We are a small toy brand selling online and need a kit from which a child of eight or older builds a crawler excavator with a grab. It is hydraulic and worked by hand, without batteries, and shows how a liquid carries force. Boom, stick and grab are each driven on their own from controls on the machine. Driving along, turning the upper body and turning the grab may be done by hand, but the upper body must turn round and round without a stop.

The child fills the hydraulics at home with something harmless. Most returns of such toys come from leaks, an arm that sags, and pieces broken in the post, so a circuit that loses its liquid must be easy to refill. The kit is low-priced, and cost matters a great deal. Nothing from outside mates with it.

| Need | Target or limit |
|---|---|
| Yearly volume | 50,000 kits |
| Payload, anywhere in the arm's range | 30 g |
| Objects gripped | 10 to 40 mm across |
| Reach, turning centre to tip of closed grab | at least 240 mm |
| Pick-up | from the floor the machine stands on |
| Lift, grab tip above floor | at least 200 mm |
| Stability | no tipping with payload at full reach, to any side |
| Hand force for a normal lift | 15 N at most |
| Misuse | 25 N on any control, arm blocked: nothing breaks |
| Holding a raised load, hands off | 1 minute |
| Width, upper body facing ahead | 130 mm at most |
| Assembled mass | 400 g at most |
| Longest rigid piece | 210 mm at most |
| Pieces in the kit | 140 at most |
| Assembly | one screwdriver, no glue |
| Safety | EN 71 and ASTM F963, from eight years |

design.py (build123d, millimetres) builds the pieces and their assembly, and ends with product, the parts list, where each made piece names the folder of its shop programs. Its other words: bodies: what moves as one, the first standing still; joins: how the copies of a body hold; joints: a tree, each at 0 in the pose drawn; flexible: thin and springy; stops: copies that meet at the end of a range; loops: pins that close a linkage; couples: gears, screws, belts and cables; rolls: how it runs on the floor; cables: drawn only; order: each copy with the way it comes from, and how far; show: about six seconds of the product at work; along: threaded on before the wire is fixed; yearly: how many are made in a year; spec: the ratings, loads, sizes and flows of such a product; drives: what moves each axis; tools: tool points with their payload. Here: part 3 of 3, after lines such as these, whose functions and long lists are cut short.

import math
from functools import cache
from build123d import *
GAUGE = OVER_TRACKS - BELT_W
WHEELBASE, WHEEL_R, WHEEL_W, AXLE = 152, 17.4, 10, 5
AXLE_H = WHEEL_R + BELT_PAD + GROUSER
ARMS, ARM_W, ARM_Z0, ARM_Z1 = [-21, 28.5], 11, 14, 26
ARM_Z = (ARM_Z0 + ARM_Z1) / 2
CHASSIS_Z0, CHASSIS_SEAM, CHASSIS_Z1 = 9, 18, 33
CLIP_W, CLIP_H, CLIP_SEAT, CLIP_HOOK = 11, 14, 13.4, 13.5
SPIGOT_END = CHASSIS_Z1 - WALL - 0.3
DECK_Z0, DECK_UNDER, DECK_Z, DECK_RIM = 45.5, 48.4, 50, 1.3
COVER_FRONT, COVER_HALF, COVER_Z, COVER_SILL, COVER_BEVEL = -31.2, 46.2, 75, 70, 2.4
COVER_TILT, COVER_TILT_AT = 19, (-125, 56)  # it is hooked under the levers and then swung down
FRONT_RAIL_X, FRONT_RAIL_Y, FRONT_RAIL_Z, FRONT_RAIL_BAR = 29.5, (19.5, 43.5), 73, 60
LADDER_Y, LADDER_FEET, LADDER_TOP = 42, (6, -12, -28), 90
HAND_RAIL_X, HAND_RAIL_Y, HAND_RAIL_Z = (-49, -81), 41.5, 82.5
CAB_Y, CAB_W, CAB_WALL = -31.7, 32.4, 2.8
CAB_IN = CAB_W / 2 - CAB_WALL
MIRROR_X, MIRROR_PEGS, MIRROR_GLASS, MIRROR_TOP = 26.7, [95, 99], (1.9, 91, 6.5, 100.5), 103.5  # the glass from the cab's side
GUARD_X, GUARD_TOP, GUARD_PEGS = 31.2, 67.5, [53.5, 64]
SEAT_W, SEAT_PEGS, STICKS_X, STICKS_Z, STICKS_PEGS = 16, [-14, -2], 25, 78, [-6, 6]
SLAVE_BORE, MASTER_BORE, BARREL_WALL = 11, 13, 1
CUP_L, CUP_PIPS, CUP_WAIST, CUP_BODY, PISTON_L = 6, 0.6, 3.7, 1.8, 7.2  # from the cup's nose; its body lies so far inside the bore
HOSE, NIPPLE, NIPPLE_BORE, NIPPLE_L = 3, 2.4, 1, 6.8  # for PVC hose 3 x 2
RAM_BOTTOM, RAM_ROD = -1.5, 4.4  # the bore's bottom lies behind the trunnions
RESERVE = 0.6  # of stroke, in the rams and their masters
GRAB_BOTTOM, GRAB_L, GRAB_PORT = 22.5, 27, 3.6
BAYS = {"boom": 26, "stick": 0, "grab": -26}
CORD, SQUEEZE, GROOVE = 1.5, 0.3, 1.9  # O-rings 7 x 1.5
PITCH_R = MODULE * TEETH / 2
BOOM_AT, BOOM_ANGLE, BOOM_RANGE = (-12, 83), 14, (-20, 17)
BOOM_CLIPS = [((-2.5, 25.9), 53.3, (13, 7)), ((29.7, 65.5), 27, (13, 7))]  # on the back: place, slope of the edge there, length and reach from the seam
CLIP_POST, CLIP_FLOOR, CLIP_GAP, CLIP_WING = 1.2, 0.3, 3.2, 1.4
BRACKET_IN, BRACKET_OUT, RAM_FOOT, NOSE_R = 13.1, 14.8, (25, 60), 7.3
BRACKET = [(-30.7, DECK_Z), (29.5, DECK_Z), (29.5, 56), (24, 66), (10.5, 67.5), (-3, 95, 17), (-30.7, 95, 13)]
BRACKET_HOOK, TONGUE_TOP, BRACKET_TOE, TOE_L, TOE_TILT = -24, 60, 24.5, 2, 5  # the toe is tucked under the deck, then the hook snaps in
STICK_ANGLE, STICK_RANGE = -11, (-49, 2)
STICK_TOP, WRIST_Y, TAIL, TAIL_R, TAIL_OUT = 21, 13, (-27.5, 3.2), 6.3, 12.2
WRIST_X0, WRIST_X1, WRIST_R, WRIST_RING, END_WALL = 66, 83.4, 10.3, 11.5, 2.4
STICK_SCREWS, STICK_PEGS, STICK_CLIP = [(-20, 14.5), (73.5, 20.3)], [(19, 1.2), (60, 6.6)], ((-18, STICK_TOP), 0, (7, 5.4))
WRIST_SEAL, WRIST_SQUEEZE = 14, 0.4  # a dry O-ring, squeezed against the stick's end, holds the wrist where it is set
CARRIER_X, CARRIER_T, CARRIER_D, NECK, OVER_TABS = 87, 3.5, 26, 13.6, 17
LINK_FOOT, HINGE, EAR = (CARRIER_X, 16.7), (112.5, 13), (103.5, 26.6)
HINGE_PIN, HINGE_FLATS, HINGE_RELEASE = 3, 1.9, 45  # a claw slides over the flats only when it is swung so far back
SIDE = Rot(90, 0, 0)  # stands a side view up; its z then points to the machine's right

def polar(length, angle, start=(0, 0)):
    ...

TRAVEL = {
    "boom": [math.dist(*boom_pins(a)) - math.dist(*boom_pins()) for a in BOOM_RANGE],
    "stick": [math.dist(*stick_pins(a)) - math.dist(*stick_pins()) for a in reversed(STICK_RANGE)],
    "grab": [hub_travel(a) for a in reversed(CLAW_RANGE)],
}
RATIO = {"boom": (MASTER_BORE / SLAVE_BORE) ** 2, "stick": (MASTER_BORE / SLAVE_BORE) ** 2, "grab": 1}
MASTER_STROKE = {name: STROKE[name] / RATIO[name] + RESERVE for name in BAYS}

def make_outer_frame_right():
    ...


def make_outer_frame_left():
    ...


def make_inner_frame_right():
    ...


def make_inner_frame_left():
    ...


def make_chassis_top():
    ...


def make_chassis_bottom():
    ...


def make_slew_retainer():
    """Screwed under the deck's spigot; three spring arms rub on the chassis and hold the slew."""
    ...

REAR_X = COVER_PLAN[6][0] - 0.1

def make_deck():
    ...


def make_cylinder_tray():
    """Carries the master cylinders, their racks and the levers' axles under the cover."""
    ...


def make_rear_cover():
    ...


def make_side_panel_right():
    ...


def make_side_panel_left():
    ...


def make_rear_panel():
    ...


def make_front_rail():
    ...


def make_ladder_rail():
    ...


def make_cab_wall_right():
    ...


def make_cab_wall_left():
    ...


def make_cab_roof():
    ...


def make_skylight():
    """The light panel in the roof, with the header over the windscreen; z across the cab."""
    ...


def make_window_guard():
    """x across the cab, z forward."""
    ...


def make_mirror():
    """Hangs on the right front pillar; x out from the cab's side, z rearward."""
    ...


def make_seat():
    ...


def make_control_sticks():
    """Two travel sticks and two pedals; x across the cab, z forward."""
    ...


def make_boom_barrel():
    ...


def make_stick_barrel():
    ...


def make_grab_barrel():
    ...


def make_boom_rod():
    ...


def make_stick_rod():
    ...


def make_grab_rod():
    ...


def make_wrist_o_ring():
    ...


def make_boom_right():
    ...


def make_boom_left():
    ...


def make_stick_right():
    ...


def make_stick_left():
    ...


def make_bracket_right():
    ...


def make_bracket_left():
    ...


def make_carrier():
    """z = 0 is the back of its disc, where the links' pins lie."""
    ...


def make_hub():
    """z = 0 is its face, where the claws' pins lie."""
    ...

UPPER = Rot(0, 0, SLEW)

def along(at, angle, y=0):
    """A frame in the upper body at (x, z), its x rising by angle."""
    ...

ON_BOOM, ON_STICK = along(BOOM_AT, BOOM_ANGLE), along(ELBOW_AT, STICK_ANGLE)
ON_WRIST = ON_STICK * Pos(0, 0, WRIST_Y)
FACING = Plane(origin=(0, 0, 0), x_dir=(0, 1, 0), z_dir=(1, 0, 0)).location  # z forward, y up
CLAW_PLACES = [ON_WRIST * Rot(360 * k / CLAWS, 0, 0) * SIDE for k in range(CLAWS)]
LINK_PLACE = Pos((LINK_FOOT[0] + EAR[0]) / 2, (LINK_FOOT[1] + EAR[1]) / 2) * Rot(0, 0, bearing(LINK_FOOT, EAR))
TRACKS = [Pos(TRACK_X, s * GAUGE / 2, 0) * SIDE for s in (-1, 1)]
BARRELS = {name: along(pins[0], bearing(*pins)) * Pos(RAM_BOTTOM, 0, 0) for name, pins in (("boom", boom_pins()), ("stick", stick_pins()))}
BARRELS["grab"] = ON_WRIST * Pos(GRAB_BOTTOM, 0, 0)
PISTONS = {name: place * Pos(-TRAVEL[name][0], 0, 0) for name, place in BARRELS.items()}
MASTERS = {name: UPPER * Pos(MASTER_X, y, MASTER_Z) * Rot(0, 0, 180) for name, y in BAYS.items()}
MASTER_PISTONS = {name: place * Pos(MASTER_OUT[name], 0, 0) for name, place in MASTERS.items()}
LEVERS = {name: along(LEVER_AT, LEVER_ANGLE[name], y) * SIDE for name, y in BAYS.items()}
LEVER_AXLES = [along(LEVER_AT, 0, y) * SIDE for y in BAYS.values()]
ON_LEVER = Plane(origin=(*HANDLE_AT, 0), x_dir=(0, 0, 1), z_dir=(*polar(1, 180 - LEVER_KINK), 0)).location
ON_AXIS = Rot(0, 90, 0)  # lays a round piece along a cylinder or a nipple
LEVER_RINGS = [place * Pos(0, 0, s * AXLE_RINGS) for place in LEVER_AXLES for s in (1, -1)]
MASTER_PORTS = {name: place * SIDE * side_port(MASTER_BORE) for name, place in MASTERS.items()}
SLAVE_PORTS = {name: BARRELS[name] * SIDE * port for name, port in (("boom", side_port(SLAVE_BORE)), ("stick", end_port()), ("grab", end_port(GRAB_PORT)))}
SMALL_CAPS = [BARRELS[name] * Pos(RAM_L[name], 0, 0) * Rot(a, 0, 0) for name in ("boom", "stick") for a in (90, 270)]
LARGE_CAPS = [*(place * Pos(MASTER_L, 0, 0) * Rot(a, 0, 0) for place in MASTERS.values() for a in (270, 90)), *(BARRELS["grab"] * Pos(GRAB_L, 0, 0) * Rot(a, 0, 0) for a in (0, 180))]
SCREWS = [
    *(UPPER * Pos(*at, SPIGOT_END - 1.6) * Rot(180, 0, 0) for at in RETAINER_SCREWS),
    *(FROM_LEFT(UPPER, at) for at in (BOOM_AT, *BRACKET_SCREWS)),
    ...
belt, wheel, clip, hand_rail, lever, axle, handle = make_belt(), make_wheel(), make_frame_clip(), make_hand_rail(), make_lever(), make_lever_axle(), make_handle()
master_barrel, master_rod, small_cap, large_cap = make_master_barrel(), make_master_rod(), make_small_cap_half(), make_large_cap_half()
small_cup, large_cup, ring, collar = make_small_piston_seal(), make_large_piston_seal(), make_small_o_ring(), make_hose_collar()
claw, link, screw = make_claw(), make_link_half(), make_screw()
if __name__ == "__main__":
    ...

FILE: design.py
    assembly = Compound(children=[
        Pos(0, 0, CHASSIS_SEAM) * make_chassis_top(),  # Chassis top-1
        Pos(0, 0, CHASSIS_SEAM) * make_chassis_bottom(),  # Chassis bottom-1
        TRACKS[0] * make_outer_frame_right(),  # Outer frame right-1
        TRACKS[0] * make_inner_frame_right(),  # Inner frame right-1
        TRACKS[1] * make_outer_frame_left(),  # Outer frame left-1
        TRACKS[1] * make_inner_frame_left(),  # Inner frame left-1
        *[Pos(x, s * (GAUGE / 2 + CLIP_SEAT), ARM_Z) * Rot(-s * 90, 0, 0) * clip for s in (-1, 1) for x in ARMS],  # Frame clip
        *[track * Pos(s * WHEELBASE / 2, AXLE_H) * wheel for track in TRACKS for s in (-1, 1)],  # Wheel
        *[track * belt for track in TRACKS],  # Belt
        UPPER * make_deck(),  # Deck-1
        UPPER * Pos(0, 0, SPIGOT_END) * make_slew_retainer(),  # Slew retainer-1
        UPPER * make_cylinder_tray(),  # Cylinder tray-1
        UPPER * make_rear_cover(),  # Rear cover-1
        UPPER * Pos(0, -COVER_HALF - 0.1, 0) * SIDE * make_side_panel_right(),  # Side panel right-1
        UPPER * Pos(0, COVER_HALF + 0.1, 0) * SIDE * make_side_panel_left(),  # Side panel left-1
        UPPER * Pos(REAR_X, 0, 0) * Rot(0, 0, 180) * FACING * make_rear_panel(),  # Rear panel-1
        UPPER * Pos(FRONT_RAIL_X, 0, 0) * FACING * make_front_rail(),  # Front rail-1
        UPPER * Pos(0, LADDER_Y, 0) * SIDE * make_ladder_rail(),  # Ladder rail-1
        *[UPPER * Pos(0, s * HAND_RAIL_Y, 0) * SIDE * hand_rail for s in (-1, 1)],  # Hand rail
        UPPER * Pos(0, CAB_Y - CAB_IN - CAB_WALL / 2, 0) * SIDE * make_cab_wall_right(),  # Cab wall right-1
        UPPER * Pos(0, CAB_Y + CAB_IN + CAB_WALL / 2, 0) * SIDE * make_cab_wall_left(),  # Cab wall left-1
        UPPER * Pos(0, CAB_Y, 0) * make_cab_roof(),  # Cab roof-1
        UPPER * Pos(0, CAB_Y, 0) * SIDE * make_skylight(),  # Skylight-1
        UPPER * Pos(GUARD_X, CAB_Y, 0) * FACING * make_window_guard(),  # Window guard-1
        UPPER * Pos(MIRROR_X, CAB_Y - CAB_W / 2, 0) * Rot(0, 0, 180) * FACING * make_mirror(),  # Mirror-1
        UPPER * Pos(0, CAB_Y, 0) * SIDE * make_seat(),  # Seat-1
        UPPER * Pos(STICKS_X, CAB_Y, 0) * FACING * make_control_sticks(),  # Control sticks-1
        *[place * lever for place in LEVERS.values()],  # Lever
        *[place * axle for place in LEVER_AXLES],  # Lever axle
        *[place * ON_LEVER * handle for place in LEVERS.values()],  # Handle
        *[place * SIDE * master_barrel for place in MASTERS.values()],  # Master barrel
        *[place * master_rod for place in MASTER_PISTONS.values()],  # Master rod
        *[place * large_cap for place in LARGE_CAPS],  # Large cap half
        *[place * small_cap for place in SMALL_CAPS],  # Small cap half
        *[place * ON_AXIS * large_cup for place in (*MASTER_PISTONS.values(), PISTONS["grab"])],  # Large piston seal
        *[PISTONS[name] * ON_AXIS * small_cup for name in ("boom", "stick")],  # Small piston seal
        *[place * ring for place in LEVER_RINGS],  # Small O-ring
        *[port * ON_AXIS * collar for port in (*MASTER_PORTS.values(), *SLAVE_PORTS.values())],  # Hose collar
        UPPER * SIDE * make_bracket_right(),  # Bracket right-1
        UPPER * SIDE * make_bracket_left(),  # Bracket left-1
        ON_BOOM * SIDE * make_boom_right(),  # Boom right-1
        ON_BOOM * SIDE * make_boom_left(),  # Boom left-1
        BARRELS["boom"] * SIDE * make_boom_barrel(),  # Boom barrel-1
        PISTONS["boom"] * make_boom_rod(),  # Boom rod-1
        ON_STICK * SIDE * make_stick_right(),  # Stick right-1
        ON_STICK * SIDE * make_stick_left(),  # Stick left-1
        BARRELS["stick"] * SIDE * make_stick_barrel(),  # Stick barrel-1
        PISTONS["stick"] * make_stick_rod(),  # Stick rod-1

        BARRELS["grab"] * SIDE * make_grab_barrel(),  # Grab barrel-1
        PISTONS["grab"] * make_grab_rod(),  # Grab rod-1
        ON_WRIST * Pos(CARRIER_X, 0, 0) * FACING * make_carrier(),  # Carrier-1
        ON_WRIST * Pos(WRIST_X1 + (CORD - WRIST_SQUEEZE) / 2, 0, 0) * FACING * make_wrist_o_ring(),  # Wrist O-ring-1
        ON_WRIST * Pos(HINGE[0], 0, 0) * FACING * make_hub(),  # Hub-1
        *[place * claw for place in CLAW_PLACES],  # Claw
        *[place * LINK_PLACE * Rot(0, a, 0) * link for place in CLAW_PLACES for a in (0, 180)],  # Link half
        *[place * screw for place in SCREWS],  # Screw
    ])


# ---- the product
def point(place, x=0, y=0, z=0):
    return [round(v, 3) for v in (place * Pos(x, y, z)).position]


def way(place, x=0, y=0, z=0):
    return [round(v, 5) for v in ((place * Pos(x, y, z)).position - place.position).normalized()]


def copies(name, *numbers):
    return [f"{name}-{k}" for k in numbers]


def moulded(names, material, finish):
    return {name: {"folder": name.lower().replace(" ", "_"), "material": material, "finish": finish} for name in names}


def hinge(name, on, moves, at, axis, **more):
    return {"name": name, "type": "hinge", "on": on, "moves": moves, "at": at, "axis": axis, **more}


def slide(name, on, moves, place, **more):
    return {"name": name, "type": "slide", "on": on, "moves": moves, "at": point(place), "axis": way(place, 1), **more}


def put(names, come=None, travel=30, **more):
    return {"put": names if isinstance(names, list) else [names], **({"from": come, "travel": travel} if come else {}), **more}


def led(name, *path, **more):
    """A step in several straight moves, each (way, length), from the place outward."""
    return {"put": [name], "path": [[round(v * length, 3) for v in heading] for heading, length in path], **more}


def cylinder(group, barrel_copy, rod, cup, caps, place, split, collar=None):
    """The steps that build one cylinder aside; a slave gets its hose and collar here."""
    return [
        {"group": group + " piston", "steps": [put(rod), put(cup, way(place, -1), 8)]},
        {"group": group, "steps": [put(barrel_copy), put(f"@{group} piston", way(place, 1), 45), *(put(c, way(p, z=1), 15) for c, p in zip(caps, split)),
                                   *([put(collar[0], way(collar[1], 1), 10)] if collar else [])]},
    ]


def cable(d, finish, *stops):
    return {"d": d, "finish": finish, "through": [[body, point(place, *at), way(place, *heading)] for body, place, at, heading in stops]}


def clipped(clip, side, body="boom", place=ON_BOOM):
    """Where a hose enters and leaves a clip, under its left wing (1) or its right one (-1)."""
    at, slope, size = clip
    ends = [polar(s * size[0] / 2, slope, polar(CLIP_FLOOR + CLIP_GAP / 2, slope + 90, at)) for s in (-1, 1)]
    return [(body, place, (x, side * (CLIP_POST + CLIP_GAP / 2), z), (polar(1, slope)[0], 0, polar(1, slope)[1])) for x, z in ends]


BACK, RIGHT, LEFT, UP, DOWN = way(UPPER, -1), way(UPPER, y=-1), way(UPPER, y=1), [0, 0, 1], [0, 0, -1]
WHEELS = [(f"{side} {end} wheel", point(track, s * WHEELBASE / 2, AXLE_H)) for side, track in zip(("right", "left"), TRACKS) for end, s in (("rear", -1), ("front", 1))]
NUMBERED = list(enumerate(BAYS, 1))
FOUR = list(enumerate(CLAW_PLACES, 1))
BARREL_BODIES = {"boom": "boom barrel", "stick": "stick barrel", "grab": "stick"}
HOSE_BETWEEN = {
    "boom": [("upper", UPPER, (-22, 27, 98), (1, 0, 0.1)), ("boom", UPPER, (42, 14, 103), (1, -0.25, 0.05)), ("boom", UPPER, (56, 6, 112), (0, -0.55, 0.85))],
    "stick": [*clipped(BOOM_CLIPS[0], 1), *clipped(BOOM_CLIPS[1], 1), ("boom", ON_BOOM, (54, 1.8, 71.5), (1, -0.1, 0.15))],
    "grab": [("upper", UPPER, (-37, -15, 94), (0.15, 1, 0.3)), *clipped(BOOM_CLIPS[0], -1), *clipped(BOOM_CLIPS[1], -1), ("boom", UPPER, (21, -2.5, 185), (0.55, 0, 1)), ("boom", UPPER, (55, -2.5, 208), (1, 0, 0.1)),
             *clipped(STICK_CLIP, -1, "stick", ON_STICK), ("stick", ON_STICK, (-4, -1.5, STICK_TOP + 1.8), (1, 0.1, -0.15))],
}
HOSES = {name: [("upper", MASTER_PORTS[name], (NIPPLE_L, 0, 0), (1, 0, 0)), *stops, (BARREL_BODIES[name], SLAVE_PORTS[name], (NIPPLE_L, 0, 0), (-1, 0, 0))] for name, stops in HOSE_BETWEEN.items()}
WATER_FROM = {name: [(f"{name} master", MASTER_PISTONS[name], (CUP_PIPS, 0, GRAB_PORT), (-1, 0, 0)), ("upper", MASTERS[name], (CUP_PIPS, 0, GRAB_PORT + 0.5), (0, 0, 1))] for name in BAYS}
WATER_TO = {name: (body, PISTONS[name], (CUP_PIPS, 0, up), (1, 0, 0)) for name, body, up in (("boom", "boom rod", GRAB_PORT), ("stick", "stick rod", 0), ("grab", "hub", GRAB_PORT))}
BARREL_COPIES = [*copies("Master barrel", 1, 2, 3), "Boom barrel-1", "Stick barrel-1", "Grab barrel-1"]
ROD_COPIES = [*copies("Master rod", 1, 2, 3), "Boom rod-1", "Stick rod-1", "Grab rod-1"]
CUP_COPIES = [*copies("Large piston seal", 1, 2, 3), *copies("Small piston seal", 1, 2), "Large piston seal-4"]
BRAKES = {name: [f"Small O-ring-{2 * k}", f"Lever-{k}"] for k, name in NUMBERED}
SLAVES = {"boom": "boom ram", "stick": "stick ram", "grab": "grab"}
PORTS = [*MASTER_PORTS.values(), *SLAVE_PORTS.values()]
SHUT_GRAB, OPEN_GRAB = (round(t, 2) for t in TRAVEL["grab"])
DARK, GREY, WHITE, BLUE = "#58595c plastic", "#77797d plastic", "#ebebee plastic", "#17478f plastic"

product = {
    "name": "Hydraulic crawler grab kit",
    "yearly": 50000,
    "pieces": {
        **moulded(["Chassis top", "Chassis bottom", "Outer frame right", "Inner frame right", "Outer frame left", "Inner frame left", "Frame clip", "Wheel", "Deck", "Side panel right", "Side panel left",
                   "Rear panel", "Cab roof", "Window guard", "Mirror", "Seat", "Control sticks", "Lever", "Lever axle", "Bracket right", "Bracket left", "Boom right", "Boom left", "Stick right", "Stick left"], "ABS", DARK),
        **moulded(["Front rail", "Ladder rail", "Hand rail", "Carrier", "Hub", "Claw", "Link half"], "ABS", GREY),
        **moulded(["Cylinder tray", "Rear cover", "Cab wall right", "Cab wall left", "Skylight", "Handle", "Master rod", "Boom rod", "Stick rod", "Grab rod"], "ABS", WHITE),
        **moulded(["Large cap half", "Small cap half"], "acetal (POM)", WHITE),
        **moulded(["Master barrel", "Boom barrel", "Stick barrel", "Grab barrel"], "PP", BLUE),  # clarified, as for syringes: it fills the thin nipples and bears the oil
        **moulded(["Hose collar"], "acetal (POM)", BLUE),
        "Slew retainer": {"folder": "slew_retainer", "material": "acetal (POM)", "finish": DARK, "flexible": True},  # only its three arms flex
        **moulded(["Belt"], "TPE", "#2b2b2d plastic"),
        **moulded(["Large piston seal", "Small piston seal"], "rubber NBR", "black rubber"),  # 50 Shore, with silicone oil
        "Small O-ring": {"bought": "ORING 7x1.5", "material": "rubber NBR"},  # 70 Shore, dry
        "Wrist O-ring": {"bought": "ORING 14x1.5", "material": "rubber NBR"},  # 70 Shore, dry
        "Screw": {"bought": "TAPPING 2.3x8"},
    },
    "bodies": {
        "undercarriage": ["Chassis top-1"],
        **{name: [f"Wheel-{k}"] for k, (name, _) in enumerate(WHEELS, 1)},
        "upper": [*(f"{name}-1" for name in ("Deck", "Slew retainer", "Cylinder tray", "Rear cover", "Side panel right", "Side panel left", "Rear panel", "Front rail", "Ladder rail", "Cab wall right",
                                             "Cab wall left", "Cab roof", "Skylight", "Window guard", "Mirror", "Seat", "Control sticks", "Bracket right", "Bracket left")),
                  *copies("Hand rail", 1, 2), *copies("Master barrel", 1, 2, 3), *copies("Hose collar", 1, 2, 3), *copies("Large cap half", *range(1, 7)), *copies("Screw", *range(1, 6), *range(11, 15)),
                  *copies("Lever axle", 1, 2, 3), *copies("Small O-ring", *range(1, 7))],
        **{f"{name} lever": [f"Lever-{k}", f"Handle-{k}"] for k, name in NUMBERED},
        **{f"{name} master": [f"Master rod-{k}", f"Large piston seal-{k}"] for k, name in NUMBERED},
        "boom": ["Boom right-1", "Boom left-1", *copies("Screw", 6, 7, 8)],
        "boom barrel": ["Boom barrel-1", "Hose collar-4", *copies("Small cap half", 1, 2)],
        "boom rod": ["Boom rod-1", "Small piston seal-1"],
        "stick": ["Stick right-1", "Stick left-1", "Grab barrel-1", "Hose collar-6", *copies("Large cap half", 7, 8), *copies("Screw", 9, 10)],
        "stick barrel": ["Stick barrel-1", "Hose collar-5", *copies("Small cap half", 3, 4)],
        "stick rod": ["Stick rod-1", "Small piston seal-2"],
        "carrier": ["Carrier-1", "Wrist O-ring-1"],
        "hub": ["Hub-1", "Grab rod-1", "Large piston seal-4"],
        **{f"claw {k}": [f"Claw-{k}"] for k, _ in FOUR},
        **{f"link {k}": copies("Link half", 2 * k - 1, 2 * k) for k, _ in FOUR},
    },
    "joins": [
        ["Chassis top-1", "Chassis bottom-1", "press"],
        *([f"Inner frame {side}-1", f"Outer frame {side}-1", "press"] for side in ("right", "left")),
        *([f"Frame clip-{k}", f"Chassis {half}-1", "snap"] for k in range(1, 5) for half in ("top", "bottom")),
        *([f"{name}-1", "Deck-1", "press"] for name in ("Cylinder tray", "Side panel right", "Side panel left", "Rear panel", "Front rail", "Seat", "Control sticks")),
        *([f"{name}-1", "Deck-1", "snap"] for name in ("Rear cover", "Cab wall right", "Cab wall left", "Bracket right", "Bracket left")),
        *([name, "Rear cover-1", "press"] for name in ("Ladder rail-1", "Hand rail-1", "Hand rail-2")),
        *([f"{name}-1", f"Cab wall {side}-1", "press"] for name in ("Cab roof", "Skylight", "Window guard") for side in ("right", "left")),
        ["Mirror-1", "Cab wall right-1", "press"],
        *([cup, rod, "snap"] for cup, rod in zip(CUP_COPIES, ROD_COPIES)),
        *([f"Lever-{k}", f"Handle-{k}", "snap"] for k, _ in NUMBERED),
        *([*copies(f"{size} cap half", 2 * k + 1, 2 * k + 2), "snap"] for size, count in (("Large", 4), ("Small", 2)) for k in range(count)),
        *([f"Hose collar-{k}", name, "press"] for k, name in enumerate(BARREL_COPIES, 1)),
        ["Boom left-1", "Boom right-1", "press"],
        ["Stick left-1", "Stick right-1", "press"],
        ["Grab rod-1", "Hub-1", "snap"],
        *([*copies("Link half", 2 * k - 1, 2 * k), "press"] for k, _ in FOUR),
    ],
    "joints": [
        *(hinge(name, "undercarriage", name, at, [0, 1, 0]) for name, at in WHEELS),
        hinge("slew", "undercarriage", "upper", [0, 0, CHASSIS_Z1], UP, holds_by=["Slew retainer-1", "Chassis top-1"]),
        # boom and stick rest on the trapped water, and so on the O-rings in their levers
        hinge("boom", "upper", "boom", point(ON_BOOM), RIGHT, range=list(BOOM_RANGE), holds_by=BRAKES["boom"]),
        hinge("stick", "boom", "stick", point(ON_STICK), RIGHT, range=list(STICK_RANGE), holds_by=BRAKES["stick"]),
        hinge("wrist", "stick", "carrier", point(ON_WRIST, CARRIER_X), way(ON_WRIST, 1), holds_by=["Wrist O-ring-1", "Stick right-1"]),
        slide("grab", "carrier", "hub", PISTONS["grab"], range=[SHUT_GRAB, OPEN_GRAB]),
        *(hinge(f"{name} trunnion", "boom", f"{name} barrel", point(BARRELS[name], -RAM_BOTTOM), RIGHT) for name in ("boom", "stick")),
        *(slide(f"{name} ram", f"{name} barrel", f"{name} rod", PISTONS[name]) for name in ("boom", "stick")),
        *(hinge(f"claw {k}", "hub", f"claw {k}", point(place, *HINGE), way(place, z=-1)) for k, place in FOUR),
        *(hinge(f"link {k}", "carrier", f"link {k}", point(place, *LINK_FOOT), way(place, z=1)) for k, place in FOUR),
        *(slide(f"{name} master", "upper", f"{name} master", MASTER_PISTONS[name]) for name in BAYS),
        *(hinge(f"{name} lever", "upper", f"{name} lever", point(LEVERS[name]), RIGHT, holds_by=BRAKES[name]) for name in BAYS),
    ],
    "stops": [
        {"joint": "boom", "at": BOOM_RANGE[0], "between": ["Boom rod-1", "Small cap half-1"]},
        {"joint": "boom", "at": BOOM_RANGE[1], "between": ["Boom right-1", "Bracket right-1"]},
        {"joint": "stick", "at": STICK_RANGE[0], "between": ["Stick right-1", "Boom right-1"]},
        {"joint": "stick", "at": STICK_RANGE[1], "between": ["Stick rod-1", "Small cap half-3"]},
        {"joint": "grab", "at": SHUT_GRAB, "between": ["Large piston seal-4", "Grab barrel-1"]},
        {"joint": "grab", "at": OPEN_GRAB, "between": ["Grab rod-1", "Large cap half-7"]},
    ],
    "loops": [
        {"between": ["boom rod", "upper"], "at": point(along(RAM_FOOT, 0)), "axis": RIGHT},
        {"between": ["stick rod", "stick"], "at": point(ON_STICK, TAIL[0], 0, TAIL[1]), "axis": RIGHT},
        *({"between": [f"link {k}", f"claw {k}"], "at": point(place, *EAR), "axis": way(place, z=1)} for k, place in FOUR),
    ],
    # A lever's pinion moves its master's rack, and the water in the hose moves the slave by the ratio of the pistons' areas; each chain is listed from the arm back to its lever.
    "couples": [
        *({"follows": f"{name} master", "drive": SLAVES[name], "ratio": -1 / RATIO[name], "cable": True} for name in BAYS),
        *({"follows": f"{name} lever", "drive": f"{name} master", "ratio": -1 / math.radians(PITCH_R), "between": [f"Lever-{k}", f"Master rod-{k}"]} for k, name in NUMBERED),
        *({"follows": WHEELS[2 * k][0], "drive": WHEELS[2 * k + 1][0], "between": copies("Wheel", 2 * k + 1, 2 * k + 2), "belt": f"Belt-{k + 1}"} for k in range(2)),
    ],
    # A cup drags with 1.1 to 1.4 N, and 2 N under pressure. Less that, 2.5 bar pushes the boom's piston with 22 N; suction of 0.8 to 0.9 bar pulls the stick's and the grab's.
    # Stick and grab push three times as hard as they pull, or more; they are rated by the pull, which lifts and grips. With 30 g the stick needs 0.7 bar at most.
    # There is no motor: a hand drives each cylinder through its lever and master, with 15 N for 2.5 bar.
    "drives": [
        {"joint": "boom ram", "by": ["Boom barrel-1", "Boom rod-1"], "rated": 19, "peak": 22, "speed": 16},
        {"joint": "stick ram", "by": ["Stick barrel-1", "Stick rod-1"], "rated": 6.5, "peak": 7.4, "speed": 16},
        {"joint": "grab", "by": ["Grab barrel-1", "Grab rod-1"], "rated": 9.2, "peak": 10.5, "speed": 11},
    ],
    "tools": [{"on": "Hub-1", "at": point(ON_WRIST, 135), "payload_kg": 0.03}],
    # No electrics. Three closed water circuits, each a soft PVC hose, 3 x 2, from a master's nipple to its slave's:
    # left lever to the boom cylinder, middle lever to the stick cylinder, right lever to the grab cylinder.
    # They are cut 160, 155 and 320 long and slide under the clips; the spare length that the whole range needs is not drawn
    "cables": [
        *(cable(HOSE, "#2f6fb3 plastic", *HOSES[name]) for name in BAYS),
        *(cable(NIPPLE_BORE / 2, "clear", *WATER_FROM[name], *HOSES[name], (BARREL_BODIES[name], SLAVE_PORTS[name], (-BARREL_WALL, 0, 0), (-1, 0, 0)), WATER_TO[name]) for name in BAYS),
    ],
    # Each cylinder is filled before it is built in: it is pumped under water, nipple up, until no bubble comes. A slave is left drawn full,
    # with its hose on and the hose's free end folded shut; a master is left right in.
    "order": [
        put("Chassis top-1"), put("Deck-1", UP), put("Slew retainer-1", DOWN), put(copies("Screw", 1, 2), DOWN), put("Chassis bottom-1", DOWN),
        put("Cylinder tray-1", UP),
        *(step for k, name in NUMBERED for step in (
            *cylinder(f"{name} master", f"Master barrel-{k}", f"Master rod-{k}", f"Large piston seal-{k}", copies("Large cap half", 2 * k - 1, 2 * k), MASTERS[name], LARGE_CAPS[2 * k - 2:]), put(f"@{name} master", UP))),
        # the levers drop into the open tray, and are meshed in plain view by their marks
        *(step for k, name in NUMBERED for step in (
            {"group": f"{name} lever", "steps": [put(f"Lever axle-{k}"), put(f"Small O-ring-{2 * k - 1}", RIGHT, 10), put(f"Small O-ring-{2 * k}", LEFT, 10), put(f"Lever-{k}", RIGHT, 20)]}, put(f"@{name} lever", UP))),
        *cylinder("grab cylinder", "Grab barrel-1", "Grab rod-1", "Large piston seal-4", copies("Large cap half", 7, 8), BARRELS["grab"], LARGE_CAPS[6:], ("Hose collar-6", SLAVE_PORTS["grab"])),
        *cylinder("boom cylinder", "Boom barrel-1", "Boom rod-1", "Small piston seal-1", copies("Small cap half", 1, 2), BARRELS["boom"], SMALL_CAPS, ("Hose collar-4", SLAVE_PORTS["boom"])),
        *cylinder("stick cylinder", "Stick barrel-1", "Stick rod-1", "Small piston seal-2", copies("Small cap half", 3, 4), BARRELS["stick"], SMALL_CAPS[2:], ("Hose collar-5", SLAVE_PORTS["stick"])),
        {"group": "claws", "steps": [put("Hub-1"), *(put(f"Claw-{k}", way(place, *polar(1, 90 + HINGE_RELEASE)), 25, turn={"at": point(place, *HINGE), "axis": way(place, z=1), "angle": HINGE_RELEASE}) for k, place in FOUR)]},
        {"group": "carrier", "steps": [put("Carrier-1"), put("Wrist O-ring-1", way(ON_WRIST, -1), 10)]},
        {"group": "grab", "steps": [
            put("@grab cylinder"), put("@carrier", way(ON_WRIST, 1), 40), put("@claws", way(ON_WRIST, 1), 25),
            *(put(f"Link half-{2 * k - n}", way(place, z=2 * n - 1), 6) for k, place in FOUR for n in (1, 0))]},
        {"group": "stick", "steps": [put("@grab"), put("Stick right-1", RIGHT), put("@stick cylinder", LEFT), put("Stick left-1", LEFT), put(copies("Screw", 9, 10), LEFT)]},
        {"group": "arm", "steps": [
            put("@stick"), put("Boom right-1", RIGHT), put("@boom cylinder", LEFT), put("Boom left-1", LEFT), put(copies("Screw", 6, 7, 8), LEFT),
            put("Bracket right-1", RIGHT), put("Bracket left-1", LEFT), put(copies("Screw", 3, 4, 5), LEFT)]},
        led("@arm", (BACK, TOE_L), (UP, 70), turn={"at": point(UPPER, BRACKET[1][0], 0, DECK_Z), "axis": LEFT, "angle": TOE_TILT}),
        led("Rear cover-1", (way(UPPER, -3, 0, 1), 13), (UP, 70), turn={"at": point(UPPER, COVER_TILT_AT[0], 0, COVER_TILT_AT[1]), "axis": RIGHT, "angle": COVER_TILT}),
        put(copies("Screw", 11, 12, 13, 14), DOWN),
        *(step for k, (side, s) in enumerate((("right", -1), ("left", 1))) for step in (
            {"group": f"{side} track", "steps": [put(f"Inner frame {side}-1"), put(copies("Wheel", 2 * k + 1, 2 * k + 2), [0, s, 0]), put(f"Outer frame {side}-1", [0, s, 0]), put(f"Belt-{k + 1}", [0, s, 0], 40)]},
            put(f"@{side} track", [0, s, 0], 40), put(copies("Frame clip", 2 * k + 1, 2 * k + 2), [0, s, 0]))),
        put("Rear panel-1", UP, 8),
        *(put(f"Handle-{k}", way(LEVERS[name] * ON_LEVER, y=1), 12) for k, name in NUMBERED),
        put(["Side panel right-1", "Side panel left-1", "Front rail-1", "Ladder rail-1", "Hand rail-1", "Hand rail-2", "Seat-1", "Control sticks-1"], UP, 60),
        {"group": "cab", "steps": [put("Cab wall left-1"), put(["Window guard-1", "Skylight-1"], RIGHT), put("Cab wall right-1", RIGHT), put("Cab roof-1", UP), put("Mirror-1", RIGHT)]},
        put("@cab", UP, 90),
        # each hose is unfolded, brim full, and pushed on its master's nipple, which stands upright in the cover's window
        *(put(f"Hose collar-{k}", UP, 10) for k, _ in NUMBERED),
    ],
    "rolls": {"along": [1, 0, 0], "wheels": [[WHEELS[k][0], f"Wheel-{k + 1}"] for k in (1, 3)]},
    "show": [
        {"move": {"roll": 60}, "seconds": 0.8},
        {"move": {"boom": -11, "stick": -43, "grab": OPEN_GRAB}, "seconds": 1.3},
        {"move": {"grab": SHUT_GRAB}, "seconds": 0.7},
        {"move": {"boom": 17, "stick": -20}, "seconds": 1.2},
        {"move": {"slew": 100, "wrist": 90}, "seconds": 1.3},
        {"move": {"boom": -12, "stick": -25}, "seconds": 0.9},
        {"move": {"grab": 0}, "seconds": 0.5},
    ],
    "spec": {
        "grams": 320,
        # each flow is half a circuit, from nipple to bore; the hose joins two of them
        "flows": [{"of": "water", "bar": 2.5, "in": point(port, NIPPLE_L - 0.5), "out": point(place, 0.5, 0, 2.5), "bore": 0.9} for port, place in zip(PORTS, (*MASTERS.values(), *BARRELS.values()))],
        # a hand's full force on a lever, and what it makes of the water when the slave is blocked
        "loads": [*({"joint": f"{name} lever", "newtons": 25} for name in BAYS), *({"in": name, "bar": 6} for name in BARREL_COPIES)],
        # over each axis's whole range, its master makes the stroke that its stop allows, less the reserve
        "work": [{"drive": name, "by": "fluid", "out": f"{name} master", "travel": round(MASTER_STROKE[name] - RESERVE, 1)} for name in BAYS],
    },
}
